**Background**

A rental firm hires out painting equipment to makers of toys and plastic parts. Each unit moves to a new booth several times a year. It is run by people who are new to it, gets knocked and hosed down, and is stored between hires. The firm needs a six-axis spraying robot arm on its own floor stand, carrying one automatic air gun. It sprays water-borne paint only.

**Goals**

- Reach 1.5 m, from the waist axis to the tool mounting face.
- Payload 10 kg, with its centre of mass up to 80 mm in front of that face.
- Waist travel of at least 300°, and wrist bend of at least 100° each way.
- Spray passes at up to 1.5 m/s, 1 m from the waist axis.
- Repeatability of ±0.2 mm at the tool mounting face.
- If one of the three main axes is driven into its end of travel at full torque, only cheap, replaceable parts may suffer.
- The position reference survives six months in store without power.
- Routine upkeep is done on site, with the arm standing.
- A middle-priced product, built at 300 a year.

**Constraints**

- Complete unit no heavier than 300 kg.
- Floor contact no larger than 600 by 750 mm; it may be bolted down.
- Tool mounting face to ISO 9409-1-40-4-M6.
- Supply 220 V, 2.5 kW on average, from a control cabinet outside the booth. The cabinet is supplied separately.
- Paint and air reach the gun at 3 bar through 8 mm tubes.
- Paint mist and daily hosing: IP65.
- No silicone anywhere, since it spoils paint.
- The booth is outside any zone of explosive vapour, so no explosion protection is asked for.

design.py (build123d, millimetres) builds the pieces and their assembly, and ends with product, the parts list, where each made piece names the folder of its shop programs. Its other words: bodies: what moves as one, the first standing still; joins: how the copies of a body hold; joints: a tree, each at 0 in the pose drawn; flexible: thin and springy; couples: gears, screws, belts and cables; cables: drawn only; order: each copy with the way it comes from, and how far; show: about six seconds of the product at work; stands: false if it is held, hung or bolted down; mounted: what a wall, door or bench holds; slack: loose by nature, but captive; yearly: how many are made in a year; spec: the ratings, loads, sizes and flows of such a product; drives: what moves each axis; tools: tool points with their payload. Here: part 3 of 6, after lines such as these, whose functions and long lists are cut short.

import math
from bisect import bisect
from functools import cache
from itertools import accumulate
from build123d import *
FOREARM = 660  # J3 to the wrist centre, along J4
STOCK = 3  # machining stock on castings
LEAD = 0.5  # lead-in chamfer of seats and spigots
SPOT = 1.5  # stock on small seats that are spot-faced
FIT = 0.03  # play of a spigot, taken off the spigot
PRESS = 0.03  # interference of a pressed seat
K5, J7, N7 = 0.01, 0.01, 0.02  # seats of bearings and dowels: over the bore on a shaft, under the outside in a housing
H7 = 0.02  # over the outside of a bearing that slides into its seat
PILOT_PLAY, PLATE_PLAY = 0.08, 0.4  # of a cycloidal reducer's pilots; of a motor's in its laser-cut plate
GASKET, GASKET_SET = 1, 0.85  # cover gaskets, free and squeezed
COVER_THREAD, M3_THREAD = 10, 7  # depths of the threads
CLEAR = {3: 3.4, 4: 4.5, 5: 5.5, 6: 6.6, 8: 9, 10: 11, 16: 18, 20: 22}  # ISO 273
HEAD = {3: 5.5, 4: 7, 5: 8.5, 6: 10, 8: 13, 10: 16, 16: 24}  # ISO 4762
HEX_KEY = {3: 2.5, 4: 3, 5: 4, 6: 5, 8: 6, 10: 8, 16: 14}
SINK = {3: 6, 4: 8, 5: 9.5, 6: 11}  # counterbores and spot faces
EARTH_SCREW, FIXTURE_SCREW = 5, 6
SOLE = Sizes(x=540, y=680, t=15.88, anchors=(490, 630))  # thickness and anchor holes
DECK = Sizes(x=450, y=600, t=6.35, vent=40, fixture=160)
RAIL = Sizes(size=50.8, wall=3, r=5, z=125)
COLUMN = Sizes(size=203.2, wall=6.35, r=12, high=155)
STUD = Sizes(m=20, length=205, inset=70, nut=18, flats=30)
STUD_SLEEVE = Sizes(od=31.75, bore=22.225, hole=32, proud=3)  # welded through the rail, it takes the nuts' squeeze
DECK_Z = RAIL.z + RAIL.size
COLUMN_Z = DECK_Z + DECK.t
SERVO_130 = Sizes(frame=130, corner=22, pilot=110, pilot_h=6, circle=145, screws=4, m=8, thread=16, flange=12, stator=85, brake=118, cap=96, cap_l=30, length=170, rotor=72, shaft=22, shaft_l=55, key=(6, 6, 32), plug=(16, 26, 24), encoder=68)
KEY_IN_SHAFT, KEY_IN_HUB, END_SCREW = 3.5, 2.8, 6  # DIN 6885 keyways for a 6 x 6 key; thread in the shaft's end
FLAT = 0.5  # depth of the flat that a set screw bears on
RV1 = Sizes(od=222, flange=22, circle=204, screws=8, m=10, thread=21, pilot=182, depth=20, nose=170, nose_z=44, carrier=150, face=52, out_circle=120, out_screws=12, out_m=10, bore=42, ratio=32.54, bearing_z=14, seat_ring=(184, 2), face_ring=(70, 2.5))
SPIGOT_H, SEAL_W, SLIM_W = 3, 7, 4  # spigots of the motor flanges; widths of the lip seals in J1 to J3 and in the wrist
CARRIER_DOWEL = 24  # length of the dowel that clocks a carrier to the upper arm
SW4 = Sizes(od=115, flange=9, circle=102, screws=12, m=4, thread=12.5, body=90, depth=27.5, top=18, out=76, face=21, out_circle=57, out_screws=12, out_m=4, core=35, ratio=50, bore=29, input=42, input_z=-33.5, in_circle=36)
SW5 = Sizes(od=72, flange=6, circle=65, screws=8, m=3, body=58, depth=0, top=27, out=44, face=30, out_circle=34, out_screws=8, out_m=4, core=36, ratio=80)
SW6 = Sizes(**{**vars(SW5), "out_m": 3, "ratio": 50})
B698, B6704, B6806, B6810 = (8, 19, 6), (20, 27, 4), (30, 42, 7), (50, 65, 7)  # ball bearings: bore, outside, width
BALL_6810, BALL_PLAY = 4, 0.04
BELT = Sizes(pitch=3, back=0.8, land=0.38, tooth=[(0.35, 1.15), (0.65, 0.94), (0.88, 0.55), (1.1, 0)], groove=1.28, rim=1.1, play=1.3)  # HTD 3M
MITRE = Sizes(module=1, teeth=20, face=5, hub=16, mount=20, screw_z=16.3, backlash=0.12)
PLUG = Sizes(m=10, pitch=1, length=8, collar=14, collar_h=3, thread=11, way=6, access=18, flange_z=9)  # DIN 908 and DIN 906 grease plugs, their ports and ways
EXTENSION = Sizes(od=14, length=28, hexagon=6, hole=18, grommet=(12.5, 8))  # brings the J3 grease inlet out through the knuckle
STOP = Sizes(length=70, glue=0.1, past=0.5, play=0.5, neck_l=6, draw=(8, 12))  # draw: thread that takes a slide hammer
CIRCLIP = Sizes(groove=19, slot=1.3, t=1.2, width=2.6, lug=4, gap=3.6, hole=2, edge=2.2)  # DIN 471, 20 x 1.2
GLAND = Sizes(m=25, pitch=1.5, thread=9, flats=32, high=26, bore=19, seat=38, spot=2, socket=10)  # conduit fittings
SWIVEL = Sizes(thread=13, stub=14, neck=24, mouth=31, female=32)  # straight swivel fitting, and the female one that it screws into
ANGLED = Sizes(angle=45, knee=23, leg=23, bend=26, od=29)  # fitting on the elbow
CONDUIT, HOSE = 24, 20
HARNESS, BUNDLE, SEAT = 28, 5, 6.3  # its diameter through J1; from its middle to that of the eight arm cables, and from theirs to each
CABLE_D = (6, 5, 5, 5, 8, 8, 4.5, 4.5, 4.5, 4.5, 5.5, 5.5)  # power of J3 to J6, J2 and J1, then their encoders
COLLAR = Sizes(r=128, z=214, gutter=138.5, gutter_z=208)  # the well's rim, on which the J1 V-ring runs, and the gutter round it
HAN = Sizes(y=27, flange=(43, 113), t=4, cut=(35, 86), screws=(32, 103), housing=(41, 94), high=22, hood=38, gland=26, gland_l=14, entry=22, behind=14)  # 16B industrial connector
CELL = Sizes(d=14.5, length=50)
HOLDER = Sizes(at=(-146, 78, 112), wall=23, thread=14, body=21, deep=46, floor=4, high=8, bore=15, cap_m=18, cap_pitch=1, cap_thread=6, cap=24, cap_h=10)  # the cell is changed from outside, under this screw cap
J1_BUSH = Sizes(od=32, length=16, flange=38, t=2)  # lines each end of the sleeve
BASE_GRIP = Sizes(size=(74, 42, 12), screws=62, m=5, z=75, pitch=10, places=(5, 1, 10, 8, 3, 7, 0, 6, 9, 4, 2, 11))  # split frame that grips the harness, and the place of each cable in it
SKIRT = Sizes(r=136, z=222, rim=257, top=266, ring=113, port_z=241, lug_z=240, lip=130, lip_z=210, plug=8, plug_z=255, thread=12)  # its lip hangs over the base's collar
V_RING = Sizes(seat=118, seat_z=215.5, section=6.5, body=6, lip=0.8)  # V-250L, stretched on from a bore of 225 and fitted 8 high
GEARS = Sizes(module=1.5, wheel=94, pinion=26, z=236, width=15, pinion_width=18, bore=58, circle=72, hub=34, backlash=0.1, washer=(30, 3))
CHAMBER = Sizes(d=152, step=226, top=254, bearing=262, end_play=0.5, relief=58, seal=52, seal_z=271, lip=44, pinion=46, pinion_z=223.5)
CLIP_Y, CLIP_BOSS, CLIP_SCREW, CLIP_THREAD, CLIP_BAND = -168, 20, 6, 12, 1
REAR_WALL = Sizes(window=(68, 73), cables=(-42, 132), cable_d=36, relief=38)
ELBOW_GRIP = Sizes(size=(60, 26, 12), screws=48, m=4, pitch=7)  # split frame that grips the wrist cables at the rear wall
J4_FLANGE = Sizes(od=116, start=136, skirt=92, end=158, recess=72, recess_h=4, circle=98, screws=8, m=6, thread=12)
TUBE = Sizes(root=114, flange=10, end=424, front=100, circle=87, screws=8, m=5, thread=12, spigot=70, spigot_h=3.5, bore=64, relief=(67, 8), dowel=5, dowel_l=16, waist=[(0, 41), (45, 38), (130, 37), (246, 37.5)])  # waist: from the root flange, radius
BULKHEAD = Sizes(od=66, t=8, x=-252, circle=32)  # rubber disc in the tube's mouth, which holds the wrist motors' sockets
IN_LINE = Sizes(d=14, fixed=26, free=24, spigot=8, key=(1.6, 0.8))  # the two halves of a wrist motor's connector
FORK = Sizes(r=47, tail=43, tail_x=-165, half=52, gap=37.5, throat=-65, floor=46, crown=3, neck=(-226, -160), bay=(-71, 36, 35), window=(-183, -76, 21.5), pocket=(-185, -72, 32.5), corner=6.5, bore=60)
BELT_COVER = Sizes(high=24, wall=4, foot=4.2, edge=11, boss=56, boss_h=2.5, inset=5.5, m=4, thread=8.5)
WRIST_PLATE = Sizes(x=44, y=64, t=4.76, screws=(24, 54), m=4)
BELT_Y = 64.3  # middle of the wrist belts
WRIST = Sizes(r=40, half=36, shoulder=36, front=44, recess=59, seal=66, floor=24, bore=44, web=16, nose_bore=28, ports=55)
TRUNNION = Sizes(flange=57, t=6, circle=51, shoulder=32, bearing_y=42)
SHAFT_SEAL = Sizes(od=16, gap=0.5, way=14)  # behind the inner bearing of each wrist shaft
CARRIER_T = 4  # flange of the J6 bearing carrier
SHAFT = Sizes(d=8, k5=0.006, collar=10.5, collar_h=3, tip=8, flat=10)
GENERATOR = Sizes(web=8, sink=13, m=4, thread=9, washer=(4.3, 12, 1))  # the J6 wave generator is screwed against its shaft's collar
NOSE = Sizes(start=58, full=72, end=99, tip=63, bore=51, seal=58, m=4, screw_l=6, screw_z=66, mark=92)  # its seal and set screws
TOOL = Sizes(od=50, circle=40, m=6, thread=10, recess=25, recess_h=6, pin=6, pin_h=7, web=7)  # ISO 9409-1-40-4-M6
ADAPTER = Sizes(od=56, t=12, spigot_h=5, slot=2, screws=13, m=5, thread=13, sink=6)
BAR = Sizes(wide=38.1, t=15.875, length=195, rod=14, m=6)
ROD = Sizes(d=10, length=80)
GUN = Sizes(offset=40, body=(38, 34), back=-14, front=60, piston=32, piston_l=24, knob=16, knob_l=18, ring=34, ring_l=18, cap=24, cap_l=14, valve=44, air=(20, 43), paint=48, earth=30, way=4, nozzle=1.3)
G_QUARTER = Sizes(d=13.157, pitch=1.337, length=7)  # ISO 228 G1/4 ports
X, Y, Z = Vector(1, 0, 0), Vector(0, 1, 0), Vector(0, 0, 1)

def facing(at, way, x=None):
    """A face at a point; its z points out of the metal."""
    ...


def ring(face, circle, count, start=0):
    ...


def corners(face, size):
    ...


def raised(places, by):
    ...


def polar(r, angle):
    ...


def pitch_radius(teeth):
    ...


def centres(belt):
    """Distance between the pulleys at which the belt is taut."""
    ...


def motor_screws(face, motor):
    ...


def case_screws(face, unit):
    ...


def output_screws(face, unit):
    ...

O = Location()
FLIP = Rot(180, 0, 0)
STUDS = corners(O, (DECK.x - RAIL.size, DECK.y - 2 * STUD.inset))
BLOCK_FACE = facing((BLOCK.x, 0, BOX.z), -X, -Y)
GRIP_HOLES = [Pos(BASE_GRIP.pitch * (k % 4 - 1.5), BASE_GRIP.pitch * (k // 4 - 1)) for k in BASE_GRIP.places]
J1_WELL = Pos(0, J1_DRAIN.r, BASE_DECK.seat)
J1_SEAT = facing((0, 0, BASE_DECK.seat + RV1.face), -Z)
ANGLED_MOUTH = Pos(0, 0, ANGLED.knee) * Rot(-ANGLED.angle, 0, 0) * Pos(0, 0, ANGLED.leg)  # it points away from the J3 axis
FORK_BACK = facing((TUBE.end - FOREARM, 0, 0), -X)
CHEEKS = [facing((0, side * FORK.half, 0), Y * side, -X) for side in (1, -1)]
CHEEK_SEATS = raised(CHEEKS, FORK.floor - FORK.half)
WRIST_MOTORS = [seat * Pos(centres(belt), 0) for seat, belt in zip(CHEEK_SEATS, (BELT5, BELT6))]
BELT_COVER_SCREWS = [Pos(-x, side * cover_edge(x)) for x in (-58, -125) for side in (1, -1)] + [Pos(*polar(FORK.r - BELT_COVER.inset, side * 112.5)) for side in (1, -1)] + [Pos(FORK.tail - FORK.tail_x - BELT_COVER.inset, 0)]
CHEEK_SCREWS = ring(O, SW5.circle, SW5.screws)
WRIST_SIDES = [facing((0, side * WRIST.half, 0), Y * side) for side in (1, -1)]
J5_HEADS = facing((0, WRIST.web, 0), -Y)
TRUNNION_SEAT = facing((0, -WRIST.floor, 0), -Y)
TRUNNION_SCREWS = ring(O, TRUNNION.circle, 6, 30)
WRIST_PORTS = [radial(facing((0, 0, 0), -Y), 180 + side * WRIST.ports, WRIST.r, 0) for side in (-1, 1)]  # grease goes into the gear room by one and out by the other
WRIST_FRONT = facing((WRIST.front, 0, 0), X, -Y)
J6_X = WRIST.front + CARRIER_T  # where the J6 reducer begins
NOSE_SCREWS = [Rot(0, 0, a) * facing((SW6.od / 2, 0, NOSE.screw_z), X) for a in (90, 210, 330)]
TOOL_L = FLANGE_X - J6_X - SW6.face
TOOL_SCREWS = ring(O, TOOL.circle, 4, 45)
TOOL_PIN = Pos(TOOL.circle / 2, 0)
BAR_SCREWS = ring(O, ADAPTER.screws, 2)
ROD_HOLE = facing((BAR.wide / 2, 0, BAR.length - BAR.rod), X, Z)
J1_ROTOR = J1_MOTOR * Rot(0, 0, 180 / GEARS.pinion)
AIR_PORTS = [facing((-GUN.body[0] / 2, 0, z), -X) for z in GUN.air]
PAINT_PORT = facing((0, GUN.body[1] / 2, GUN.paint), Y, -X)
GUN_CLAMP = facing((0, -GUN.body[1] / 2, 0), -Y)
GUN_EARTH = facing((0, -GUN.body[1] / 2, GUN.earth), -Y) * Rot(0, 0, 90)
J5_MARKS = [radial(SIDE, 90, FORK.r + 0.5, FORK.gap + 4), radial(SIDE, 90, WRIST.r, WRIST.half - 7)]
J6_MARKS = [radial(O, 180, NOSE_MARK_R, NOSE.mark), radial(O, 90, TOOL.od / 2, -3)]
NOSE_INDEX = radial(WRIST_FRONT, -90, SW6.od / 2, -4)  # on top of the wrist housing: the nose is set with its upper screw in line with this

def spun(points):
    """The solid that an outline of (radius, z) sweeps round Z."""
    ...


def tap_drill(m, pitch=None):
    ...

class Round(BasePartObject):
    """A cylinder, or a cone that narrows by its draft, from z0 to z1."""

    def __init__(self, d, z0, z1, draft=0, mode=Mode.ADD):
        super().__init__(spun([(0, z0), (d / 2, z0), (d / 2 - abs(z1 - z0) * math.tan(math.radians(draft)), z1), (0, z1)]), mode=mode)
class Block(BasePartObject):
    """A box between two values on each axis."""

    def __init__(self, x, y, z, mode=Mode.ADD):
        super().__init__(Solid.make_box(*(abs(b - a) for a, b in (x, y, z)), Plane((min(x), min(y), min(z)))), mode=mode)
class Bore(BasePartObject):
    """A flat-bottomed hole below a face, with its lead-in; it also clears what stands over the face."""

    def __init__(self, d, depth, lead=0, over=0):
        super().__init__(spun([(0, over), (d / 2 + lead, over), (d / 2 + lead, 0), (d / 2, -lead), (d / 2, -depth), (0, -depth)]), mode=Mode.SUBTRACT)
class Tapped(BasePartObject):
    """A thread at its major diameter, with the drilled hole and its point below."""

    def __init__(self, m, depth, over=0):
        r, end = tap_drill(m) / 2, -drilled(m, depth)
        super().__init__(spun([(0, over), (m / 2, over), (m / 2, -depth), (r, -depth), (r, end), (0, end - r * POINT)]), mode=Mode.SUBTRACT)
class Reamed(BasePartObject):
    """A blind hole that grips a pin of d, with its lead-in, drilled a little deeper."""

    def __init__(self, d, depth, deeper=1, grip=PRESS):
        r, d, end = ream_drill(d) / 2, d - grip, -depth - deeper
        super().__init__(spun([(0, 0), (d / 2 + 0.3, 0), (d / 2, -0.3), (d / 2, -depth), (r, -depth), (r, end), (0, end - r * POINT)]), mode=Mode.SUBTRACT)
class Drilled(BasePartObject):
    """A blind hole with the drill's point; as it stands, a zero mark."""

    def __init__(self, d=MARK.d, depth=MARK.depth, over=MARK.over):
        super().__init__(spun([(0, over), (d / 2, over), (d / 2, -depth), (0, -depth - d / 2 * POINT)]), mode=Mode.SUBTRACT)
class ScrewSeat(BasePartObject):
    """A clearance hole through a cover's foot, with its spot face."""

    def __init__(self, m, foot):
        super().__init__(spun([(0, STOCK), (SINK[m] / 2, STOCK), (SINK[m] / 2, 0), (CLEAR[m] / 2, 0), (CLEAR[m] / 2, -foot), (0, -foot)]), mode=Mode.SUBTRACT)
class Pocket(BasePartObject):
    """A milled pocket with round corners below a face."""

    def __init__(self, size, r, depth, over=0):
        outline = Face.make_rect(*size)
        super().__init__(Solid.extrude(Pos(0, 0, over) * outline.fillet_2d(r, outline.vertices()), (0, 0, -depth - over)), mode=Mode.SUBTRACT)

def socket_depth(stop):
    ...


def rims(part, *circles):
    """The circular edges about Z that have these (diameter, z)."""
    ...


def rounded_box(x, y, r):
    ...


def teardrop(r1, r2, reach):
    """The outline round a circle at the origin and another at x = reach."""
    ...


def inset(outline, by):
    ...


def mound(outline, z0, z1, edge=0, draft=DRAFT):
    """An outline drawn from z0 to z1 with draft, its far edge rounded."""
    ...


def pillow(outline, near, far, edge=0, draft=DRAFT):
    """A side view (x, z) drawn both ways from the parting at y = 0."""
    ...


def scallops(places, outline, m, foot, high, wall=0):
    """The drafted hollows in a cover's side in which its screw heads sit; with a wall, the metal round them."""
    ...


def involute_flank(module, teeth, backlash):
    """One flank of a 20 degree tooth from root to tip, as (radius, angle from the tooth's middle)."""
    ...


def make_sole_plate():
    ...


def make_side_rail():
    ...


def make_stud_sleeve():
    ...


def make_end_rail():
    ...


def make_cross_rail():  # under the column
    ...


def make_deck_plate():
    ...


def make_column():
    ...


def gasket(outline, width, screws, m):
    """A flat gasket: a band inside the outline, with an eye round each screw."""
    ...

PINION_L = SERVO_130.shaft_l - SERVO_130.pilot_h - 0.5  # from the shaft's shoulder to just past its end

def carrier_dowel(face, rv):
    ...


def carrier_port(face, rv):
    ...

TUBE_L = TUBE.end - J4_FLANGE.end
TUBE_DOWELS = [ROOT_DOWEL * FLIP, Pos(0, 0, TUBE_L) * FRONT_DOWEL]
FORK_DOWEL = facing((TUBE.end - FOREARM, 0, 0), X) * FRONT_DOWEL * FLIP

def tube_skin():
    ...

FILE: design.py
def make_forearm_tube():
    t = TUBE
    with BuildPart() as tube:
        add(tube_skin())
        Hole(t.bore / 2)
        for face, od, spigot, neck, circle, m in ((facing((0, 0, 0), -Z), t.root, J4_FLANGE.recess, t.waist[0][1], J4_FLANGE.circle, J4_FLANGE.m), (Pos(0, 0, TUBE_L), t.front, t.spigot, t.waist[-1][1], t.circle, t.m)):
            r, back = (spigot - FIT) / 2, -t.flange - 4
            add(face * spun([(0, 12), (70, 12), (70, back), (neck + 0.5, back), (neck + 0.5, -t.flange), (od / 2 - LEAD, -t.flange), (od / 2, LEAD - t.flange), (od / 2, -LEAD), (od / 2 - LEAD, 0), (r, 0), (r, t.spigot_h - LEAD), (r - LEAD, t.spigot_h), (0, t.spigot_h)]), mode=Mode.SUBTRACT)
            with Locations(*ring(face, circle, t.screws)):
                Bore(CLEAR[m], t.flange)
        with Locations(facing((0, 0, -t.spigot_h), -Z)):  # clears the heads of the J4 output screws
            Bore(*t.relief)
        with Locations(*TUBE_DOWELS):
            Bore(t.dowel + PRESS, t.flange)
    return tube.part


def make_bulkhead():
    with BuildPart() as disc:
        with BuildSketch():
            Circle(BULKHEAD.od / 2)
            with Locations(*ring(O, BULKHEAD.circle, 4, 45)):
                Circle(IN_LINE.d / 2 - 0.5, mode=Mode.SUBTRACT)
        extrude(amount=BULKHEAD.t)
    return disc.part


def cheek_outline():
    """As a cheek sees it, with x toward the elbow."""
    return teardrop(FORK.r, FORK.tail, -FORK.tail_x)


def fork_pocket(limits):
    """Middle and size of a pocket in a cheek, from (rear x, front x, half height)."""
    return Pos(-(limits[0] + limits[1]) / 2, 0), (limits[1] - limits[0], 2 * limits[2])


@cache
def fork_skin():
    back, side = TUBE.end - FOREARM, FORK.half + STOCK
    with BuildPart() as skin:
        add(pillow(teardrop(FORK.r + FORK.crown, FORK.tail + FORK.crown, FORK.tail_x), -side, side, 0, math.degrees(math.atan(FORK.crown / FORK.half))))
        with Locations(facing((0, 0, 0), X)):
            add(spun([(0, back - STOCK - 2), (TUBE.front / 2, back - STOCK), (TUBE.front / 2, FORK.neck[0]), (FORK.tail, FORK.neck[1]), (0, FORK.neck[1])]))
    return skin.part


@cache
def fork_room():
    (front, wide, high), (at, size) = FORK.bay, fork_pocket(FORK.window)
    with BuildPart() as room:
        Block((FORK.window[0] - 6, front), (-wide, wide), (-high, high))
        fillet(room.edges(), 6)
        with Locations(facing((0, 0, 0), X)):
            Round(FORK.bore, TUBE.end - FOREARM - 3 * STOCK, FORK.window[0])
        with BuildSketch(Plane(CHEEKS[0] * at).offset(STOCK)):
            RectangleRounded(*size, FORK.corner)
        extrude(amount=-2 * (FORK.half + STOCK))
        with BuildSketch(Plane.XY.offset(-70)):  # between the cheeks
            add(rounded_box((FORK.throat, 100), (-FORK.gap, FORK.gap), 5))
        extrude(amount=140)
        with Locations(facing((0, 0, 0), Y)):
            Round(SW5.body - 2 * STOCK, -FORK.half - STOCK, FORK.half + STOCK)
    return room.part

def make_wrist_fork():
    at, size = fork_pocket(FORK.pocket)
    with BuildPart() as fork:
        add(fork_skin())
        add(fork_room(), mode=Mode.SUBTRACT)
        for face in (FORK_BACK, *CHEEKS):
            split(bisect_by=Plane(face), keep=Keep.BOTTOM)
        with Locations(FORK_BACK):
            Bore(TUBE.spigot, TUBE.spigot_h + 1, LEAD)
        with Locations(*ring(FORK_BACK, TUBE.circle, TUBE.screws)):
            Tapped(TUBE.m, TUBE.thread)
        with Locations(FORK_DOWEL):
            Reamed(TUBE.dowel, TUBE.dowel_l / 2, grip=J7)
        with Locations(J5_MARKS[0]):
            Drilled()
        for cheek, seat, motor in zip(CHEEKS, CHEEK_SEATS, WRIST_MOTORS):
            with Locations(cheek):
                Bore(SW5.od + 1, FORK.half - FORK.floor)
            with Locations(seat):
                Bore(SW5.body, FORK.floor - FORK.gap + 1, 0.3)
            with Locations(*[seat * screw for screw in CHEEK_SCREWS]):
                Bore(SW5.m, FORK.floor - FORK.gap + 1)
            with Locations(cheek * at):
                Pocket(size, FORK.corner, FORK.half - FORK.floor)
            with Locations(*corners(motor, WRIST_PLATE.screws)):
                Bore(WRIST_PLATE.m, FORK.floor - FORK.bay[1] + 2)
            with Locations(*[cheek * screw for screw in BELT_COVER_SCREWS]):
                Tapped(BELT_COVER.m, BELT_COVER.thread)
    return fork.part


@cache
def belt_cover_skin():
    c = BELT_COVER
    with BuildPart() as skin:
        add(mound(cheek_outline(), -STOCK, c.high, c.edge, 3))
        Round(c.boss + 2, c.high - 1, c.high + c.boss_h, 20)  # round cap on the bend axis
        fillet(skin.edges().group_by(Axis.Z)[-1], 1.5)
        add(scallops(BELT_COVER_SCREWS, cheek_outline(), c.m, c.foot + SPOT, c.high), mode=Mode.SUBTRACT)
    return skin.part


@cache
def belt_cover_room():
    c = BELT_COVER
    with BuildPart() as room:
        add(mound(inset(cheek_outline(), c.wall), -STOCK, c.high - c.wall, c.edge - c.wall, 3))
        add(scallops(BELT_COVER_SCREWS, cheek_outline(), c.m, -2 * STOCK, c.high, c.wall - 0.5), mode=Mode.SUBTRACT)
    return room.part


def make_belt_cover():
    with BuildPart() as cover:
        add(belt_cover_skin())
        add(belt_cover_room(), mode=Mode.SUBTRACT)
        split(bisect_by=Plane.XY)
        with Locations(*raised(BELT_COVER_SCREWS, BELT_COVER.foot)):
            ScrewSeat(BELT_COVER.m, BELT_COVER.foot)
    return cover.part


def make_belt_gasket():
    return gasket(cheek_outline(), BELT_COVER.wall + 1, BELT_COVER_SCREWS, BELT_COVER.m)


# ================================================================ wrist
def wrist_outline():
    """The wrist housing seen along J5: round behind, and as wide as the nose in front."""
    half = SW6.od / 2
    reach = math.hypot(WRIST.shoulder, half)
    a = math.degrees(math.atan2(half, WRIST.shoulder) + math.acos(WRIST.r / reach))
    with BuildSketch() as outline:
        with BuildLine():
            ThreePointArc(polar(WRIST.r, a), (-WRIST.r, 0), polar(WRIST.r, -a))
            Polyline(polar(WRIST.r, -a), (WRIST.shoulder, -half), (WRIST.shoulder, half), polar(WRIST.r, a))
        make_face()
    return outline.sketch


def make_wrist_housing():
    w = WRIST
    with BuildPart() as housing:
        extrude(Plane.XZ * wrist_outline(), amount=w.half, both=True)
        with Locations(WRIST_FRONT):
            Round(SW6.od - 0.4, w.shoulder - w.front, 0)
            Bore(w.nose_bore, w.front - 12, LEAD)
        with Locations(*WRIST_SIDES):
            Bore(w.recess, w.half - w.floor)
        with Locations(WRIST_SIDES[0]):
            Bore(w.seal, SLIM_W, LEAD)
        with Locations(J5_MARKS[1], NOSE_INDEX):
            Drilled()
        with Locations(*WRIST_PORTS):
            Bore(PLUG.m, PLUG.thread)
            Bore(tap_drill(PLUG.m, PLUG.pitch), w.r - w.bore / 2 + 2)
        with Locations(facing((0, w.floor, 0), Y)):  # pilot of the J5 output
            Bore(SW5.out, w.floor - FORK.half + SW5.face, LEAD)
        with Locations(TRUNNION_SEAT):
            Bore(w.bore, w.floor + w.web, LEAD)
        with Locations(*output_screws(J5_HEADS, SW5)):
            Bore(CLEAR[SW5.out_m], w.floor - w.web)
        with Locations(*[TRUNNION_SEAT * screw for screw in TRUNNION_SCREWS], *case_screws(WRIST_FRONT, SW6)):
            Tapped(3, M3_THREAD)
    return housing.part


TRUNNION_L = TRUNNION.bearing_y + B6806[2] - WRIST.floor
TRUNNION_Z = MITRE.mount - WRIST.floor  # its inner end
SEAL_DEPTH = B698[2] + SHAFT_SEAL.gap + SEAL_W  # of the shaft seal's shoulder, in trunnion and carrier


def make_trunnion():
    """Carries the wrist in the near cheek, and the cross shaft inside; z = 0 lies on the wrist housing."""
    t = TRUNNION
    with BuildPart() as trunnion:
        Round(WRIST.bore - FIT, TRUNNION_Z, 0)
        Round(t.flange, 0, t.t)
        Round(t.shoulder, t.t, t.bearing_y - WRIST.floor)
        Round(B6806[0] + K5, t.t, TRUNNION_L)
        chamfer(rims(trunnion, (WRIST.bore - FIT, TRUNNION_Z), (B6806[0] + K5, TRUNNION_L), (t.flange, t.t)), LEAD)
        chamfer(rims(trunnion, (t.shoulder, t.bearing_y - WRIST.floor)), 0.3)
        with Locations(Pos(0, 0, TRUNNION_L), facing((0, 0, TRUNNION_Z), -Z)):
            Bore(B698[1] - J7, B698[2], 0.3)
            Bore(SHAFT_SEAL.od, SEAL_DEPTH)
        Hole(SHAFT_SEAL.way / 2)
        with Locations(*raised(TRUNNION_SCREWS, t.t)):
            Bore(CLEAR[3], t.t)
    return trunnion.part


CAP_SEAL_Y = TRUNNION.bearing_y - SLIM_W - 0.4


def make_bearing_cap():
    """Holds the support bearing and its seal in the near cheek; z = 0 lies on the cheek."""
    low, floor = CAP_SEAL_Y - FORK.floor, TRUNNION.bearing_y + B6806[2] - FORK.floor
    with BuildPart() as cap:
        Round(SW5.od, 0, SW5.flange)
        Round(SW5.body - FIT, low, 0)
        chamfer(rims(cap, (SW5.od, SW5.flange), (SW5.body - FIT, low)), LEAD)
        with Locations(facing((0, 0, low), -Z)):
            Bore(B6806[1] - J7, floor - low + 0.5, LEAD)
        Hole(REAR_WALL.relief / 2)
        with Locations(*raised(CHEEK_SCREWS, SW5.flange)):
            Bore(CLEAR[SW5.m], SW5.flange)
    return cap.part


CARRIER_Z = MITRE.mount - WRIST.front  # inner end of the J6 bearing carrier


def make_j6_carrier():
    """Carries the J6 shaft and centres the J6 reducer; z = 0 lies on the wrist housing."""
    top = CARRIER_T + 1.5
    with BuildPart() as carrier:
        Round(WRIST.nose_bore - FIT, CARRIER_Z, 0)
        Round(SW6.od, 0, CARRIER_T)
        Round(SW6.core + 4 - FIT, CARRIER_T, top)
        chamfer(rims(carrier, (WRIST.nose_bore - FIT, CARRIER_Z), (SW6.core + 4 - FIT, top)), LEAD)
        with Locations(Pos(0, 0, top), facing((0, 0, CARRIER_Z), -Z)):
            Bore(B698[1] - J7, B698[2], 0.3)
            Bore(SHAFT_SEAL.od, SEAL_DEPTH)
        Hole(SHAFT_SEAL.way / 2)
        with Locations(*case_screws(Pos(0, 0, CARRIER_T), SW6)):
            Bore(CLEAR[SW6.m], CARRIER_T)
    return carrier.part


CROSS_SHAFT = (TRUNNION.bearing_y + B6806[2], BELT_Y + 6)  # from the wrist centre: its collar, its end
J6_SHAFT = (J6_X + 1.5, J6_X + 12)
GENERATOR_SEAT = J6_SHAFT[0] + SHAFT.collar_h


def wrist_shaft(collar, end):
    """z is the distance from the wrist centre; each end has a flat."""
    s = SHAFT
    with BuildPart() as shaft:
        Round(s.d + s.k5, s.tip, end)
        Round(s.collar, collar, collar + s.collar_h)
        chamfer(rims(shaft, (s.d + s.k5, s.tip), (s.d + s.k5, end)), LEAD)
        for span in ((s.tip, MITRE.mount - 1), (collar + s.collar_h + 1, end)):
            Block((s.d / 2 - FLAT, s.d), (-s.d, s.d), span, mode=Mode.SUBTRACT)
    return shaft.part


def make_cross_shaft():
    return wrist_shaft(*CROSS_SHAFT)


def make_j6_shaft():
    with BuildPart() as shaft:
        add(wrist_shaft(*J6_SHAFT))
        with Locations((0, 0, J6_SHAFT[1])):
            Tapped(GENERATOR.m, GENERATOR.thread)
    return shaft.part


NOSE_WALL = (SW6.od - SW6.body) / 2


def make_wrist_nose():
    """Slips over the J6 reducer, on which three set screws hold it; z is the distance from the wrist centre."""
    n = NOSE
    with BuildPart() as nose:
        add(spun([(0, n.start), (SW6.od / 2, n.start), (SW6.od / 2, n.full), (n.tip / 2, n.end), (0, n.end)]))
        with Locations(facing((0, 0, n.start), -Z)):
            Bore(SW6.body + 2 * FIT, J6_X + SW6.top - n.start, LEAD)
        Hole(n.bore / 2)
        with Locations((0, 0, n.end)):
            Bore(n.seal, SLIM_W, LEAD)
        chamfer(rims(nose, (SW6.od, n.start)), LEAD)
        with Locations(*NOSE_SCREWS):
            Bore(n.m, NOSE_WALL + 1)
        with Locations(J6_MARKS[0]):
            Drilled()
    return nose.part


def make_tool_flange():
    """z = 0 is the tool's face."""
    t, back = TOOL, -TOOL_L - 2
    with BuildPart() as flange:
        Round(t.od, back, 0)
        chamfer(rims(flange, (t.od, 0), (t.od, back)), LEAD)
        Bore(t.recess, t.recess_h, 0.3)
        with Locations(facing((0, 0, back), -Z)):
            Bore(SW6.out, 2, LEAD)
        with Locations(*output_screws(O, SW6)):
            CounterBoreHole(CLEAR[SW6.out_m] / 2, SINK[SW6.out_m] / 2, TOOL_L - t.web)
        with Locations(*TOOL_SCREWS):
            Tapped(t.m, t.thread)
        with Locations(TOOL_PIN):
            Reamed(t.pin, t.pin_h, grip=J7)
        with Locations(J6_MARKS[1]):
            Drilled()
    return flange.part


# ================================================================ gun holder
def make_gun_adapter():
    a = ADAPTER
    with BuildPart() as adapter:
        Round(a.od, 0, a.t)
        Round(TOOL.recess - FIT, -a.spigot_h, 0)
        chamfer(rims(adapter, (a.od, 0), (a.od, a.t), (TOOL.recess - FIT, -a.spigot_h)), LEAD)
        Block((-a.od, a.od), (-BAR.t / 2 - 0.05, BAR.t / 2 + 0.05), (a.t - a.slot, a.t), mode=Mode.SUBTRACT)
        with Locations(*raised(TOOL_SCREWS, a.t)):
            Bore(CLEAR[TOOL.m], a.t)
        with Locations(Pos(0, 0, a.t) * TOOL_PIN):
            Bore(TOOL.pin + PRESS, a.t)
        with Locations(*[screw * Pos(0, 0, -a.spigot_h) * FLIP for screw in BAR_SCREWS]):
            CounterBoreHole(CLEAR[a.m] / 2, SINK[a.m] / 2, a.sink)
    return adapter.part


def make_gun_extension():
    with BuildPart() as bar:
        Block((-BAR.wide / 2, BAR.wide / 2), (-BAR.t / 2, BAR.t / 2), (0, BAR.length))
        with Locations(*[screw * FLIP for screw in BAR_SCREWS]):
            Tapped(ADAPTER.m, ADAPTER.thread)
        with Locations(ROD_HOLE):
            Bore(ROD.d, BAR.wide)
        with Locations((0, 0, BAR.length)):  # set screw onto the rod
            Bore(BAR.m, BAR.rod)
    return bar.part


def make_gun_rod():
    with BuildPart() as rod:
        Round(ROD.d - 2 * FIT, 0, ROD.length)
        chamfer(rod.edges().filter_by(GeomType.CIRCLE), LEAD)
        Block((ROD.d / 2 - 2 * FLAT, ROD.d), (-ROD.d, ROD.d), (0, BAR.wide - 8), mode=Mode.SUBTRACT)
    return rod.part


# ================================================================ bought parts
@cache
def cap_screw(m, length):
    """ISO 4762."""
    head, tip = HEAD[m] / 2, min(0.12 * m, 0.6)
    with BuildPart() as screw:
        add(spun([(0, -length), (m / 2 - tip, -length), (m / 2, tip - length), (m / 2, 0), (head, 0), (head, 0.9 * m), (head - 0.09 * m, m), (0, m)]))
        with BuildSketch(Plane.XY.offset(m)):
            RegularPolygon(HEX_KEY[m] / 2, 6, major_radius=False)
        extrude(amount=-0.55 * m, mode=Mode.SUBTRACT)
    return screw.part


@cache
def set_screw(m, length):
    """ISO 4026."""
    tip = min(0.12 * m, 0.6)
    with BuildPart() as screw:
        add(spun([(0, -length), (m / 2 - tip, -length), (m / 2, tip - length), (m / 2, 0), (0, 0)]))
        with BuildSketch():
            RegularPolygon(m / 4, 6, major_radius=False)
        extrude(amount=-0.39 * length, mode=Mode.SUBTRACT)
    return screw.part


@cache
def sleeve(bore, od, length):
    """A washer or a buffer."""
    with BuildPart() as part:
        Round(od, 0, length)
        Hole(bore / 2)
    return part.part


@cache
def pin(d, length):
    with BuildPart() as part:
        Round(d, 0, length)
        chamfer(part.edges().filter_by(GeomType.CIRCLE), d / 10 if d > 15 else 0.6)
    return part.part


def stop_pin(stop):
    return Pos(0, 0, -socket_depth(stop)) * pin(stop.pin, STOP.length)


def necked_pin(stop):
    """Its neck begins at the socket's mouth, z = 0, where the pin bends."""
    neck, r = stop.neck / 2, stop.pin / 2 + 0.5
    with BuildPart() as part:
        add(stop_pin(stop))
        add(spun([(neck, 0), (r, neck - r), (r, STOP.neck_l + r - neck), (neck, STOP.neck_l)]), mode=Mode.SUBTRACT)
        with Locations((0, 0, stop.proud)):
            Tapped(*STOP.draw)
    return part.part


def stop_buffer(stop):
    return sleeve(stop.pin + STOP.glue, stop.buffer, stop.proud)


def make_j1_bush():
    """Its flange lies on z = 0."""
    b = J1_BUSH
    with BuildPart() as bush:
        Round(b.od, b.t - b.length, 0)
        Round(b.flange, 0, b.t)
        Hole(HARNESS / 2)
        chamfer(rims(bush, (b.od, b.t - b.length), (HARNESS, b.t)), LEAD)
    return bush.part


def cable_grip(grip, cables):
    """A split frame whose rubber inserts grip the cables, each (place, diameter)."""
    with BuildPart() as frame:
        with BuildSketch():
            RectangleRounded(*grip.size[:2], 4)
            with Locations(*ring(O, grip.screws, 2)):
                Circle(CLEAR[grip.m] / 2, mode=Mode.SUBTRACT)
            for at, d in cables:
                with Locations(at):
                    Circle(d / 2, mode=Mode.SUBTRACT)
        extrude(amount=grip.size[2])
    return frame.part


def make_base_grip():
    return cable_grip(BASE_GRIP, list(zip(GRIP_HOLES, CABLE_D)))


def make_elbow_grip():
    return cable_grip(ELBOW_GRIP, [(at, 5) for at in corners(O, (ELBOW_GRIP.pitch,) * 2)])


def in_line(lead, length):
    """One half of a connector, from the mating face at z = 0; the keyed spigot points to the motor or away from it."""
    mode, end, (wide, high) = Mode.SUBTRACT if lead.points * length > 0 else Mode.ADD, lead.points * IN_LINE.spigot, IN_LINE.key
    with BuildPart() as half:
        Round(IN_LINE.d, 0, length)
        Round(lead.d, 0, end, mode=mode)
        with Locations(O, Rot(0, 0, lead.code)):
            Block((0, lead.d / 2 + high), (-wide / 2, wide / 2), (0, end), mode=mode)
    return half.part


def make_v_ring():
    """Its back lies on z = 0, and its lip on the collar below."""
    v, high = V_RING, SKIRT.z - COLLAR.z
    section = [(0, 0), (0, -v.body), (0.25 * v.section, -v.body), (v.section - 2 * v.lip, -high), (v.section, -high), (0.4 * v.section, 1 - v.body), (v.section, 1.5 - v.body), (v.section, 0)]
    with BuildPart() as seal:
        add(spun([(v.seat + r, z) for r, z in section]))
    return seal.part


def make_battery_holder():
    """Its hexagon lies on z = 0; the contacts are in its floor and its cap."""
    h = HOLDER
    with BuildPart() as holder:
        Round(h.body, -h.deep, 0)
        Round(GLAND.m, -h.thread, 0)
        with BuildSketch():
            RegularPolygon(GLAND.flats / 2, 6, major_radius=False)
        extrude(amount=h.high)
        with Locations((0, 0, h.high)):
            Bore(h.bore, h.high + h.deep - h.floor)
            Bore(h.cap_m, h.cap_thread + 2)
    return holder.part


def make_battery_cap():
    h = HOLDER
    with BuildPart() as cap:
        Round(h.cap, 0, h.cap_h)
        chamfer(rims(cap, (h.cap, h.cap_h)), 1)
        Round(h.cap_m, -h.cap_thread, 0)
        Round(h.bore, -h.cap_thread, CELL.length + h.floor - h.deep - h.high, mode=Mode.SUBTRACT)
        Block((-h.cap, h.cap), (-1, 1), (h.cap_h - 2, h.cap_h), mode=Mode.SUBTRACT)  # coin slot
    return cap.part


def make_circlip():
    c, r = CIRCLIP, CIRCLIP.groove / 2
    across = (c.gap + c.lug) / 2
    with BuildPart() as clip:
        with BuildSketch():
            with Locations((0, 0.2 * c.width)):  # it thins toward the lugs
                Circle(r + 0.8 * c.width)
            Rectangle(c.gap + 2 * c.lug, 2 * r, align=(Align.CENTER, Align.MAX))
            Circle(r + c.lug, mode=Mode.INTERSECT)
            Circle(r, mode=Mode.SUBTRACT)
            Rectangle(c.gap, 2 * r, align=(Align.CENTER, Align.MAX), mode=Mode.SUBTRACT)
            with Locations(*[(side * across, -math.sqrt((r + c.lug / 2) ** 2 - across**2)) for side in (1, -1)]):
                Circle(c.hole / 2, mode=Mode.SUBTRACT)
        extrude(amount=c.t)
    return clip.part


def make_stud():
    with BuildPart() as stud:
        Round(STUD.m, -STUD.length, 0)
        chamfer(rims(stud, (STUD.m, -STUD.length)), 0.6)
    return stud.part


def make_nut():
    with BuildPart() as nut:
        with BuildSketch():
            RegularPolygon(STUD.flats / 2, 6, major_radius=False)
            Circle(STUD.m / 2, mode=Mode.SUBTRACT)
        extrude(amount=STUD.nut)
        add(spun([(0, 0), (STUD.flats / 2 - 0.1, 0), (STUD.flats / 2 + 2.4, 2), (STUD.flats / 2 + 2.4, STUD.nut - 2), (STUD.flats / 2 - 0.1, STUD.nut), (0, STUD.nut)]), mode=Mode.INTERSECT)
    return nut.part


def ball_track(size, d):
    return Pos(0, 0, size[2] / 2) * Solid.make_torus((size[0] + size[1]) / 4, d / 2)


@cache
def inner_ring(size, ball=0):
    with BuildPart() as part:
        add(sleeve(size[0], size[0] + 0.32 * (size[1] - size[0]), size[2]))
        if ball:
            add(ball_track(size, ball))
    return part.part


@cache
def outer_ring(size, ball=0):
    with BuildPart() as part:
        add(sleeve(size[0] + 0.32 * (size[1] - size[0]) + 0.5, size[1], size[2]))
        chamfer(rims(part, (size[1], 0), (size[1], size[2])), 0.3)
        if ball:
            add(ball_track(size, ball + BALL_PLAY), mode=Mode.SUBTRACT)
    return part.part


@cache
def o_ring(size):
    with BuildPart() as part:
        Torus((size[0] + size[1]) / 2, size[1] / 2)
    return part.part


def ring_groove(size, z, way):
    """Groove for an O-ring in a face at z; way points into the metal."""
    r, cord = (size[0] + size[1]) / 2, size[1]
    return spun([(r - 0.66 * cord, z), (r + 0.66 * cord, z), (r + 0.66 * cord, z + way * 0.8 * cord), (r - 0.66 * cord, z + way * 0.8 * cord)])


def lip_seal(shaft, od, w=SEAL_W):
    """The air side lies on z = 0."""
    r, h = shaft / 2, (od - shaft) / 2
    case = [(0.93, 0), (1, 0.1), (1, 0.9), (0.93, 1), (0.76, 1), (0.72, 0.95), (0.72, 0.28)]
    lip = [(0.3, 0.28), (0.25, 0.42), (0.36, 0.6), (0.36, 0.88), (0.23, 0.95), (0, 0.72), (0.2, 0.28), (0.22, 0)]
    with BuildPart() as seal:
        add(spun([(r + a * h, b * w) for a, b in case] + [(r + a * w, b * w) for a, b in lip]))
    return seal.part


@cache
def servo_case(m):
    """Flange on z = 0, then stator, brake and encoder; the shaft points to -z, the plugs to +x."""
    brake_end, (high, wide, long) = m.length - m.cap_l, m.plug
    with BuildPart() as case:
        with BuildSketch():
            RectangleRounded(m.frame, m.frame, m.corner)
        extrude(amount=m.stator)
        with Locations(*ring(O, m.circle, 4, 45)):  # room for the screws
            Block((-HEAD[m.m] / 2 - 0.4, m.frame), (-m.frame, m.frame), (m.flange, m.stator), mode=Mode.SUBTRACT)
        Round(m.pilot, -m.pilot_h, 0)
        Round(m.brake, m.stator, brake_end)
        Round(m.cap, brake_end, m.length)
        chamfer(rims(case, (m.cap, m.length)), 0.04 * m.cap)
        Block((m.frame / 2 - 1, m.frame / 2 + high), (-wide / 2, wide / 2), (m.stator - long - 2, m.stator - 2))  # power and brake
        Block((m.cap / 2 - 3, m.encoder), (-wide / 2, wide / 2), (brake_end - long / 2, brake_end + long / 2))  # encoder
        with Locations(*motor_screws(Pos(0, 0, m.flange), m)):
            Bore(CLEAR[m.m], m.flange)
        Round(m.rotor + 1, m.flange + 1.5, m.stator - 1.5, mode=Mode.SUBTRACT)
        Round(m.shaft + (6.5 if m.key else 0.5), -m.pilot_h, brake_end, mode=Mode.SUBTRACT)
    return case.part


def key_place(m):
    """The middle of the key's underside, with its length along x."""
    return facing((m.shaft / 2 - KEY_IN_SHAFT, 0, 3 + m.key[2] / 2 - m.shaft_l), X, Z)


@cache
def parallel_key(size):
    with BuildPart() as key:
        with BuildSketch():
            SlotOverall(size[2], size[0])
        extrude(amount=size[1])
    return key.part


@cache
def servo_rotor(m):
    with BuildPart() as rotor:
        Round(m.shaft, -m.shaft_l, m.length - m.cap_l - 0.5)
        Round(m.rotor, m.flange + 2, m.stator - 2)
        chamfer(rims(rotor, (m.shaft, -m.shaft_l)), LEAD)
        if m.key:
            Round(m.shaft + 6, -m.pilot_h - 1, m.length - m.cap_l - 0.5)
            add(key_place(m) * parallel_key(m.key), mode=Mode.SUBTRACT)
            Round(END_SCREW, -m.shaft_l, 16 - m.shaft_l, mode=Mode.SUBTRACT)
        else:
            Block((m.shaft / 2 - FLAT, m.shaft), (-m.shaft, m.shaft), (-m.shaft_l, -m.pilot_h - 3), mode=Mode.SUBTRACT)
    return rotor.part


def cycloidal_case(rv):
    """The flange seats on z = 0, the output looks up."""
    with BuildPart() as case:
        Round(rv.pilot - PILOT_PLAY, -rv.depth, 0)
        Round(rv.od, 0, rv.flange)
        Round(rv.nose, rv.flange, rv.nose_z)
        chamfer(rims(case, (rv.pilot - PILOT_PLAY, -rv.depth), (rv.od, rv.flange), (rv.nose, rv.nose_z)), 0.8)
        Round(rv.carrier + 0.9, 5 - rv.depth, rv.face, mode=Mode.SUBTRACT)
        with Locations(*case_screws(Pos(0, 0, rv.flange), rv)):
            Bore(CLEAR[rv.m], rv.flange)
        if rv is RV1:
            Hole(rv.carrier / 2 - 10)
            add(ring_groove(rv.seat_ring, 0, 1), mode=Mode.SUBTRACT)
        else:
            Hole(rv.spigot / 2)
            add(ring_groove(rv.o_ring, -rv.depth, 1), mode=Mode.SUBTRACT)
            with Locations(*back_threads(rv)):
                Bore(rv.back_m, 2 * rv.back_m)
    return case.part


def back_threads(rv):
    return ring(facing((0, 0, -rv.depth), -Z), rv.back_circle, 6)


def port_threads(rv):
    return [carrier_port(Pos(0, 0, rv.face), rv)]


def cycloidal_carrier(rv):
    with BuildPart() as carrier:
        Round(rv.carrier - PILOT_PLAY, 5.4 - rv.depth, rv.face)
        chamfer(rims(carrier, (rv.carrier - PILOT_PLAY, rv.face)), LEAD)
        with Locations(*output_screws(Pos(0, 0, rv.face), rv)):
            Bore(rv.out_m, 2.1 * rv.out_m)
        if rv is RV1:
            Hole(rv.bore / 2)
            Round(CHAMBER.relief, -rv.depth, rv.bearing_z + B6810[2] + 1.5, mode=Mode.SUBTRACT)
            with Locations(facing((0, 0, rv.bearing_z - 1), -Z)):
                Bore(B6810[1] + H7, B6810[2] + 1, LEAD, over=rv.depth + rv.bearing_z)
            add(ring_groove(rv.face_ring, rv.face, -1), mode=Mode.SUBTRACT)
            with Locations(J1_SEAT.inverse() * J1_WELL * Rot(-12, 0, 0)):  # the grease's way down from the gears
                Round(PLUG.way, -2, rv.face + rv.depth, mode=Mode.SUBTRACT)
        else:
            Round(rv.sleeve + 2, -rv.depth, rv.face - 12, mode=Mode.SUBTRACT)
            with Locations(*port_threads(rv)):
                Bore(PLUG.m, PLUG.thread)
                Bore(PLUG.way, rv.face + rv.depth)
            with Locations(carrier_dowel(Pos(0, 0, rv.face), rv)):
                Bore(rv.dowel - J7, CARRIER_DOWEL / 2)
    return carrier.part


CENTRE_THREADS = ring(Pos(0, 0, GEARS.z), GEARS.circle, 6)
LOWER_BEARING_Z = J1_SEAT.position.Z - RV1.bearing_z - B6810[2]


def make_j1_reducer_input():
    """The hollow centre shaft of the J1 reducer, at its height in the turret."""
    low, journal, shoulder = LOWER_BEARING_Z, B6810[0] + K5, B6810[0] + 4
    with BuildPart() as shaft:
        Round(journal, low, CHAMBER.bearing)
        Round(shoulder, low + B6810[2], CHAMBER.bearing - B6810[2])
        Round(B6810[1] - 1, low + 13, low + 31)  # its teeth, which drive the planets
        Round(GEARS.circle + 14, GEARS.z - 10, GEARS.z)
        Round(GEARS.bore - FIT, GEARS.z, GEARS.z + GEARS.width - 1)
        Round(RV1.bore, low, CHAMBER.bearing, mode=Mode.SUBTRACT)
        chamfer(rims(shaft, (journal, low), (journal, CHAMBER.bearing)), LEAD)
        with Locations(*CENTRE_THREADS):
            Bore(5, 10)
    return shaft.part


def input_gear(rv):
    """Sits on the motor's shaft, in the motor's frame; its teeth are at the tip."""
    m = rv.motor
    top, end = -m.pilot_h - 1, -m.shaft_l - 15
    with BuildPart() as gear:
        Round(rv.sleeve, end, top)
        chamfer(rims(gear, (rv.sleeve, end)), 1.5)
        Round(m.shaft, -m.shaft_l - 2, top, mode=Mode.SUBTRACT)
        Block((0, m.shaft / 2 + KEY_IN_HUB), (-m.key[0] / 2, m.key[0] / 2), (-m.shaft_l, top), mode=Mode.SUBTRACT)
        with Locations(facing((0, 0, end), -Z)):
            CounterBoreHole(CLEAR[END_SCREW] / 2, SINK[END_SCREW] / 2, 7)
    return gear.part


def strain_wave_case(sw):
    """The flange lies on z = 0, the output looks up."""
    with BuildPart() as case:
        Round(sw.body, -sw.depth, sw.top)
        Round(sw.od, 0, sw.flange)
        chamfer(rims(case, (sw.body, sw.top), (sw.body, -sw.depth)), LEAD)
        Round(sw.out + 0.9, sw.face - 12, sw.face, mode=Mode.SUBTRACT)
        Round(sw.core + 0.9, 2.5 if sw is SW5 else -sw.depth, sw.face, mode=Mode.SUBTRACT)
        if sw is SW5:
            Hole(SHAFT.d / 2 + 0.45)
        if sw is SW6:
            Round(sw.core + 4, 0, 2, mode=Mode.SUBTRACT)
        with Locations(*case_screws(Pos(0, 0, sw.flange), sw)):
            Bore(CLEAR[sw.m], sw.flange)
    return case.part


def strain_wave_output(sw):
    with BuildPart() as output:
        Round(sw.out, sw.face - 11.7, sw.face)
        chamfer(rims(output, (sw.out, sw.face)), 0.3)
        with Locations(*output_screws(Pos(0, 0, sw.face), sw)):
            Bore(sw.out_m, 7)
        if sw is SW4:
            Hole(sw.core / 2 + 0.45)
    return output.part


J4_INPUT_THREADS = ring(facing((0, 0, SW4.input_z), -Z), SW4.in_circle, 6)


def make_j4_reducer_input():
    with BuildPart() as shaft:
        Round(SW4.core, SW4.input_z, SW4.face - 1)
        Round(SW4.input, SW4.input_z, -SW4.depth - 0.4)
        Hole(SW4.bore / 2)
        with Locations(*J4_INPUT_THREADS):
            Bore(3, 5.6)
    return shaft.part


def make_j5_reducer_input():
    end = FORK.half - CROSS_SHAFT[1]
    with BuildPart() as shaft:
        Round(SW5.core, 3, SW5.face - 12.2)
        Round(SHAFT.d, end, 3)
        Block((SHAFT.d / 2 - FLAT, SHAFT.d), (-SHAFT.d, SHAFT.d), (end, -1), mode=Mode.SUBTRACT)
    return shaft.part


def make_j6_wave_generator():
    """z is the distance from the wrist centre."""
    end = J6_X + SW6.face - 12.2
    with BuildPart() as hub:
        Round(SW6.core, GENERATOR_SEAT, end)
        Round(SHAFT.d + FIT, GENERATOR_SEAT, end, mode=Mode.SUBTRACT)
        Block((SHAFT.d / 2 - FLAT, SHAFT.d), (-SHAFT.d / 2, SHAFT.d / 2), (GENERATOR_SEAT + 1.5, end))
        Round(GENERATOR.sink, GENERATOR_SEAT + GENERATOR.web, end, mode=Mode.SUBTRACT)
    return hub.part


def pulley_root(teeth):
    return pitch_radius(teeth) - BELT.land - BELT.groove


def set_screw_ways(z=0):
    """Two radial threads, the first over the shaft's flat."""
    return [facing((0, 0, z), way, Z) for way in (X, Y)]


def set_screw_places(shaft, length, z=0):
    return [at * Pos(0, 0, shaft / 2 - flat + length) for at, flat in zip(set_screw_ways(z), (FLAT, 0))]


@cache
def pulley(teeth, width, bore):
    """Flanged and without a hub; z = 0 is the middle of the belt."""
    tip, half = pitch_radius(teeth) - BELT.land, (width + BELT.play) / 2
    with BuildPart() as part:
        with BuildSketch():
            Circle(tip)
            with PolarLocations(tip, teeth):
                SlotOverall(2 * BELT.groove, 2, mode=Mode.SUBTRACT)
        extrude(amount=half, both=True)
        for side in (1, -1):
            Round(2 * tip + 4, side * half, side * (half + BELT.rim))
        Hole(bore / 2)
        with Locations(*set_screw_ways()):
            Round(4, 0, tip + 1, mode=Mode.SUBTRACT)
    return part.part

def timing_belt(belt):
    """The driven pulley turns about the origin, the motor's about x = centres."""
    r1, r2, span = pitch_radius(belt.driven), pitch_radius(belt.driver), centres(belt)
    a = math.asin((r1 - r2) / span)
    run, wrap = span * math.cos(a), r2 * (math.pi - 2 * a)

    def spot(s, h):  # s along the loop from the top of the driven pulley, h outside the pitch line
        if s < run:
            return (r1 + h) * math.sin(a) + s * math.cos(a), (r1 + h) * math.cos(a) - s * math.sin(a)
        if s < run + wrap:
            t = math.pi / 2 - a - (s - run) / r2
            return span + (r2 + h) * math.cos(t), (r2 + h) * math.sin(t)
        if s < 2 * run + wrap:
            s -= run + wrap
            return span + (r2 + h) * math.sin(a) - s * math.cos(a), -(r2 + h) * math.cos(a) - s * math.sin(a)
        t = a - math.pi / 2 - (s - 2 * run - wrap) / r1
        return (r1 + h) * math.cos(t), (r1 + h) * math.sin(t)

    tooth = [(-u, depth) for u, depth in BELT.tooth[::-1]] + BELT.tooth
    with BuildPart() as part:
        with BuildSketch():
            add(teardrop(r1 + BELT.back, r2 + BELT.back, span))
            Polygon(*[spot((k + 0.5) * BELT.pitch + u, -BELT.land - depth) for k in range(belt.teeth) for u, depth in tooth][::-1], align=None, mode=Mode.SUBTRACT)
        extrude(amount=belt.width / 2, both=True)
    return part.part


def make_mitre_gear():
    """Straight teeth; the cone's apex is the origin and the hub lies at +z."""
    g = MITRE
    r = g.module * g.teeth / 2
    cone, c = r * math.sqrt(2), math.sqrt(0.5)
    toe = 1 - g.face / cone
    on_back = lambda h, f=1: (f * (r + h * c), f * (r - h * c))  # h above the pitch line, on the back cone
    flank = [(rho * math.sin(math.radians(a)), rho * math.cos(math.radians(a)) - cone) for rho, half in involute_flank(g.module, g.teeth / c, g.backlash) for a in [180 * c / g.teeth - half]]
    flank.append((flank[-1][0] + 0.1, flank[-1][1] + 0.3))
    gap = lambda f: Wire.make_polygon([(on_back(h, f)[0], side * f * u, on_back(h, f)[1]) for side in (1, -1) for u, h in flank[::side]])
    with BuildPart() as gear:
        add(spun([(0, on_back(-1.6, toe)[1]), on_back(-1.6, toe), on_back(g.module, toe), on_back(g.module), on_back(-2.4), (g.hub / 2, on_back(-2.4)[1]), (g.hub / 2, g.mount - 0.5), (SHAFT.collar / 2, g.mount - 0.5), (SHAFT.collar / 2, g.mount), (0, g.mount)]))
        with Locations(*[Rot(0, 0, (k + 0.5) * 360 / g.teeth) for k in range(g.teeth)]):
            add(Solid.make_loft([gap(toe - 0.05), gap(1.04)], ruled=True), mode=Mode.SUBTRACT)
        Hole(SHAFT.d / 2)
        with Locations(*set_screw_ways(g.screw_z)):
            Round(3, 0, g.hub, mode=Mode.SUBTRACT)
    return gear.part


def make_grease_plug():
    with BuildPart() as plug:
        Round(PLUG.m, -PLUG.length, 0)
        Round(PLUG.collar, 0, PLUG.collar_h)
        with BuildSketch(Plane.XY.offset(PLUG.collar_h)):
            RegularPolygon(2.5, 6, major_radius=False)
        extrude(amount=-5, mode=Mode.SUBTRACT)
    return plug.part


def make_taper_plug():
    with BuildPart() as plug:
        Round(PLUG.m, -PLUG.length - LEAD, -LEAD)
        with BuildSketch():
            RegularPolygon(2.5, 6, major_radius=False)
        extrude(amount=-4, mode=Mode.SUBTRACT)
    return plug.part


def make_grease_extension():
    e = EXTENSION
    with BuildPart() as pipe:
        Round(PLUG.m, -PLUG.length, 0)
        Round(e.od, 0, e.length)
        with BuildSketch(Plane.XY.offset(e.length)):
            RegularPolygon(e.od / 2 + 0.01, 6, major_radius=False)
        extrude(amount=-e.hexagon)
        with Locations((0, 0, e.length)):
            Bore(PLUG.m, PLUG.thread)
        Hole(PLUG.way / 2)
    return pipe.part


def fitting(m, thread, flats, high, bore):
    """A straight fitting for conduit or tube: thread, hexagon and collar."""
    with BuildPart() as part:
        Round(m, -thread, 0)
        with BuildSketch():
            RegularPolygon(flats / 2, 6, major_radius=False)
        extrude(amount=0.35 * high)
        Round(flats - 1, 0, high)
        chamfer(rims(part, (flats - 1, high)), 0.06 * flats)
        Hole(bore / 2)
    return part.part


def make_conduit_fitting():
    with BuildPart() as part:
        add(fitting(GLAND.m, GLAND.thread, GLAND.flats, GLAND.high, GLAND.bore))
        Round(CONDUIT + 0.5, 6, GLAND.high, mode=Mode.SUBTRACT)
    return part.part


def make_female_fitting():
    with BuildPart() as part:
        add(fitting(GLAND.m, GLAND.thread, GLAND.flats, SWIVEL.female, GLAND.bore))
        Round(GLAND.m, -GLAND.thread, SWIVEL.thread - 1, mode=Mode.SUBTRACT)
        with Locations((0, 0, SWIVEL.female)):
            Bore(CONDUIT + 0.5, GLAND.socket)
    return part.part


def make_swivel_stub():
    with BuildPart() as part:
        add(fitting(GLAND.m, SWIVEL.thread, GLAND.flats, SWIVEL.stub, GLAND.bore))
        Round(SWIVEL.neck + 0.2, SWIVEL.stub / 2, SWIVEL.stub, mode=Mode.SUBTRACT)
    return part.part


def make_swivel_nose():
    """Turns in its stub, with the conduit."""
    start = SWIVEL.stub + 0.2
    with BuildPart() as part:
        Round(SWIVEL.neck, start - SWIVEL.stub / 2, start)
        Round(GLAND.flats - 1, start, SWIVEL.mouth)
        chamfer(rims(part, (GLAND.flats - 1, SWIVEL.mouth)), 2)
        Hole(GLAND.bore / 2)
        with Locations((0, 0, SWIVEL.mouth)):
            Bore(CONDUIT + 0.5, GLAND.socket)
    return part.part


def make_angled_fitting():
    start = GLAND.thread
    with BuildPart() as part:
        add(fitting(GLAND.m, GLAND.thread, GLAND.flats, start + 2, GLAND.bore))
        with BuildLine(Plane.YZ) as way:
            FilletPolyline((0, start), (0, ANGLED.knee), tuple(ANGLED_MOUTH.position)[1:], radius=ANGLED.bend)
        for size, mode in ((ANGLED.od, Mode.ADD), (GLAND.bore, Mode.SUBTRACT)):
            with BuildSketch(Plane.XY.offset(start)):
                Circle(size / 2)
            sweep(path=way.line, mode=mode)
        with Locations(ANGLED_MOUTH):
            Bore(CONDUIT + 0.5, GLAND.socket)
    return part.part


def make_ring_terminal():
    with BuildPart() as terminal:
        add(sleeve(5.3, 10, 1))
        Block((-2.5, 2.5), (3.5, 14), (0, 1))
        with Locations(facing((0, 7, 2.4), Y)):  # crimp barrel
            Round(4.4, 0, 7)
    return terminal.part


def make_tube_fitting():
    return fitting(G_QUARTER.d, G_QUARTER.length, 17, 18, 8)


def clip_loop(d):
    """From a P-clip's screw to the middle of what it holds, which runs along y."""
    return Pos(-d / 2 - 8, 0, d / 2 + CLIP_BAND)


@cache
def p_clip(d, m):
    x, _, z = clip_loop(d).position
    with BuildPart() as clip:
        with BuildSketch(Plane.XZ):
            with Locations((x, z)):
                Circle(z)
            with Locations((x, 0)):
                Rectangle(m + 1 - x, 2 * CLIP_BAND, align=(Align.MIN, Align.MIN))
            with Locations((x, z)):
                Circle(d / 2, mode=Mode.SUBTRACT)
        extrude(amount=m + 1, both=True)
        Hole(m / 2 + 0.2)
    return clip.part


def make_socket():
    """Bulkhead housing with its insert."""
    with BuildPart() as socket:
        with BuildSketch():
            RectangleRounded(*HAN.flange, 4)
            with Locations(*corners(O, HAN.screws)):
                Circle(CLEAR[4] / 2, mode=Mode.SUBTRACT)
        extrude(amount=HAN.t)
        with BuildSketch():
            RectangleRounded(*HAN.housing, 6)
        extrude(amount=HAN.high)
        with BuildSketch(Plane.XY.offset(-HAN.behind)):
            RectangleRounded(HAN.cut[0] - 2, HAN.cut[1] - 4, 5)
        extrude(amount=HAN.behind + HAN.high + 10)
    return socket.part


HOOD_ENTRY = Pos(0, HAN.entry, HAN.hood)


def make_plug_hood():
    with BuildPart() as hood:
        with BuildSketch():
            RectangleRounded(*HAN.housing, 6)
        extrude(amount=HAN.hood)
        fillet(hood.edges().group_by(Axis.Z)[-1], 5)
        with BuildSketch():
            RectangleRounded(HAN.cut[0] - 2, HAN.cut[1] - 4, 5)
        extrude(amount=10, mode=Mode.SUBTRACT)
        with BuildSketch(Plane(HOOD_ENTRY)):
            RegularPolygon(HAN.gland / 2, 6, major_radius=False)
        extrude(amount=HAN.gland_l)
    return hood.part


def standoff(m, flats, length, stud, thread):
    with BuildPart() as spacer:
        with BuildSketch():
            RegularPolygon(flats / 2, 6, major_radius=False)
        extrude(amount=length)
        Round(m, -stud, 0)
        Round(m, length - thread, length, mode=Mode.SUBTRACT)
    return spacer.part


def make_spray_gun():
    """Automatic air gun; it sprays along +z, and its rod runs along x through the origin."""
    g = GUN
    ring_end = g.front + g.ring_l
    with BuildPart() as gun:
        Block((-g.body[0] / 2, g.body[0] / 2), (-g.body[1] / 2, g.body[1] / 2), (g.back, g.front))
        chamfer(gun.edges().filter_by(Axis.Z), 4)
        Round(g.piston, g.back, g.back - g.piston_l)  # trigger piston
        Round(g.knob / 2, g.back, g.back - g.piston_l - 6)
        Round(g.knob, g.back - g.piston_l - 6, g.back - g.piston_l - g.knob_l)  # paint flow
        Round(g.ring - 6, g.front, g.front + 3)
        Round(g.ring, g.front + 3, ring_end)  # retaining ring
        Round(g.cap, ring_end, ring_end + g.cap_l, 14)  # air cap, slotted to leave its two horns
        Block((-g.cap, g.cap), (-4.5, 4.5), (ring_end + 4, ring_end + g.cap_l), mode=Mode.SUBTRACT)
        Round(5, ring_end, ring_end + 7, 10)  # nozzle
        with Locations(*[facing((g.body[0] / 2, y, g.valve), X) for y in (-7, 7)]):  # fan and atomising air valves
            Round(8, 0, 26)
            Round(12, 26, 40)
        with Locations(facing((g.body[0] / 2, 0, 0), X)):
            Bore(ROD.d, g.body[0])
        with Locations(GUN_CLAMP):
            Bore(BAR.m, g.body[1] / 2)
        with Locations(GUN_EARTH):
            Bore(EARTH_SCREW, COVER_THREAD)
        with Locations(*AIR_PORTS, PAINT_PORT):
            Bore(G_QUARTER.d, G_QUARTER.length + 2)
        with Locations(PAINT_PORT):  # the paint's way to the nozzle
            Bore(g.way, (g.body[1] + g.way) / 2)
        Round(g.way - 1, g.paint, ring_end + 4, mode=Mode.SUBTRACT)
        Round(g.nozzle, ring_end, ring_end + 8, mode=Mode.SUBTRACT)
    return gun.part


# ================================================================ assembly
SEALED = Pos(0, 0, GASKET_SET)  # a cover on its gasket
SQUEEZED = Pos(0, 0, (GASKET_SET - GASKET) / 2)
RAIL_Z = RAIL.z + RAIL.size / 2
BOX_AT = BLOCK_FACE * SEALED
PINION_END = J1_ROTOR * Pos(0, 0, -SERVO_130.pilot_h - 1 - PINION_L)


def placed(frame, places, shape):
    return [frame * at * shape for at in places]


if __name__ == "__main__":
    assembly = Compound(children=[
        # pedestal
        make_sole_plate(),  # Sole plate-1
        *placed(O, raised(STUDS, STUD.length + 0.5), make_stud()),  # Levelling stud
        *placed(O, [at for z in (SOLE.t, RAIL.z - STUD_SLEEVE.proud - STUD.nut, COLUMN_Z) for at in raised(STUDS, z)], make_nut()),  # Levelling nut
        *placed(O, [Rot(0, 0, a) * Pos(0, (DECK.x - RAIL.size) / 2, RAIL_Z) for a in (90, 270)], make_side_rail()),  # Side rail
        *placed(O, raised(STUDS, RAIL.z - STUD_SLEEVE.proud), make_stud_sleeve()),  # Stud sleeve
        *placed(O, [Rot(0, 0, a) * Pos(0, (DECK.y - RAIL.size) / 2, RAIL_Z) for a in (0, 180)], make_end_rail()),  # End rail
        *placed(O, [Pos(0, side * (COLUMN.size - COLUMN.wall) / 2, RAIL_Z) for side in (1, -1)], make_cross_rail()),  # Cross rail
        Pos(0, 0, DECK_Z) * make_deck_plate(),  # Deck plate-1
        Pos(0, 0, COLUMN_Z) * Rot(0, -90, 0) * make_column(),  # Column-1
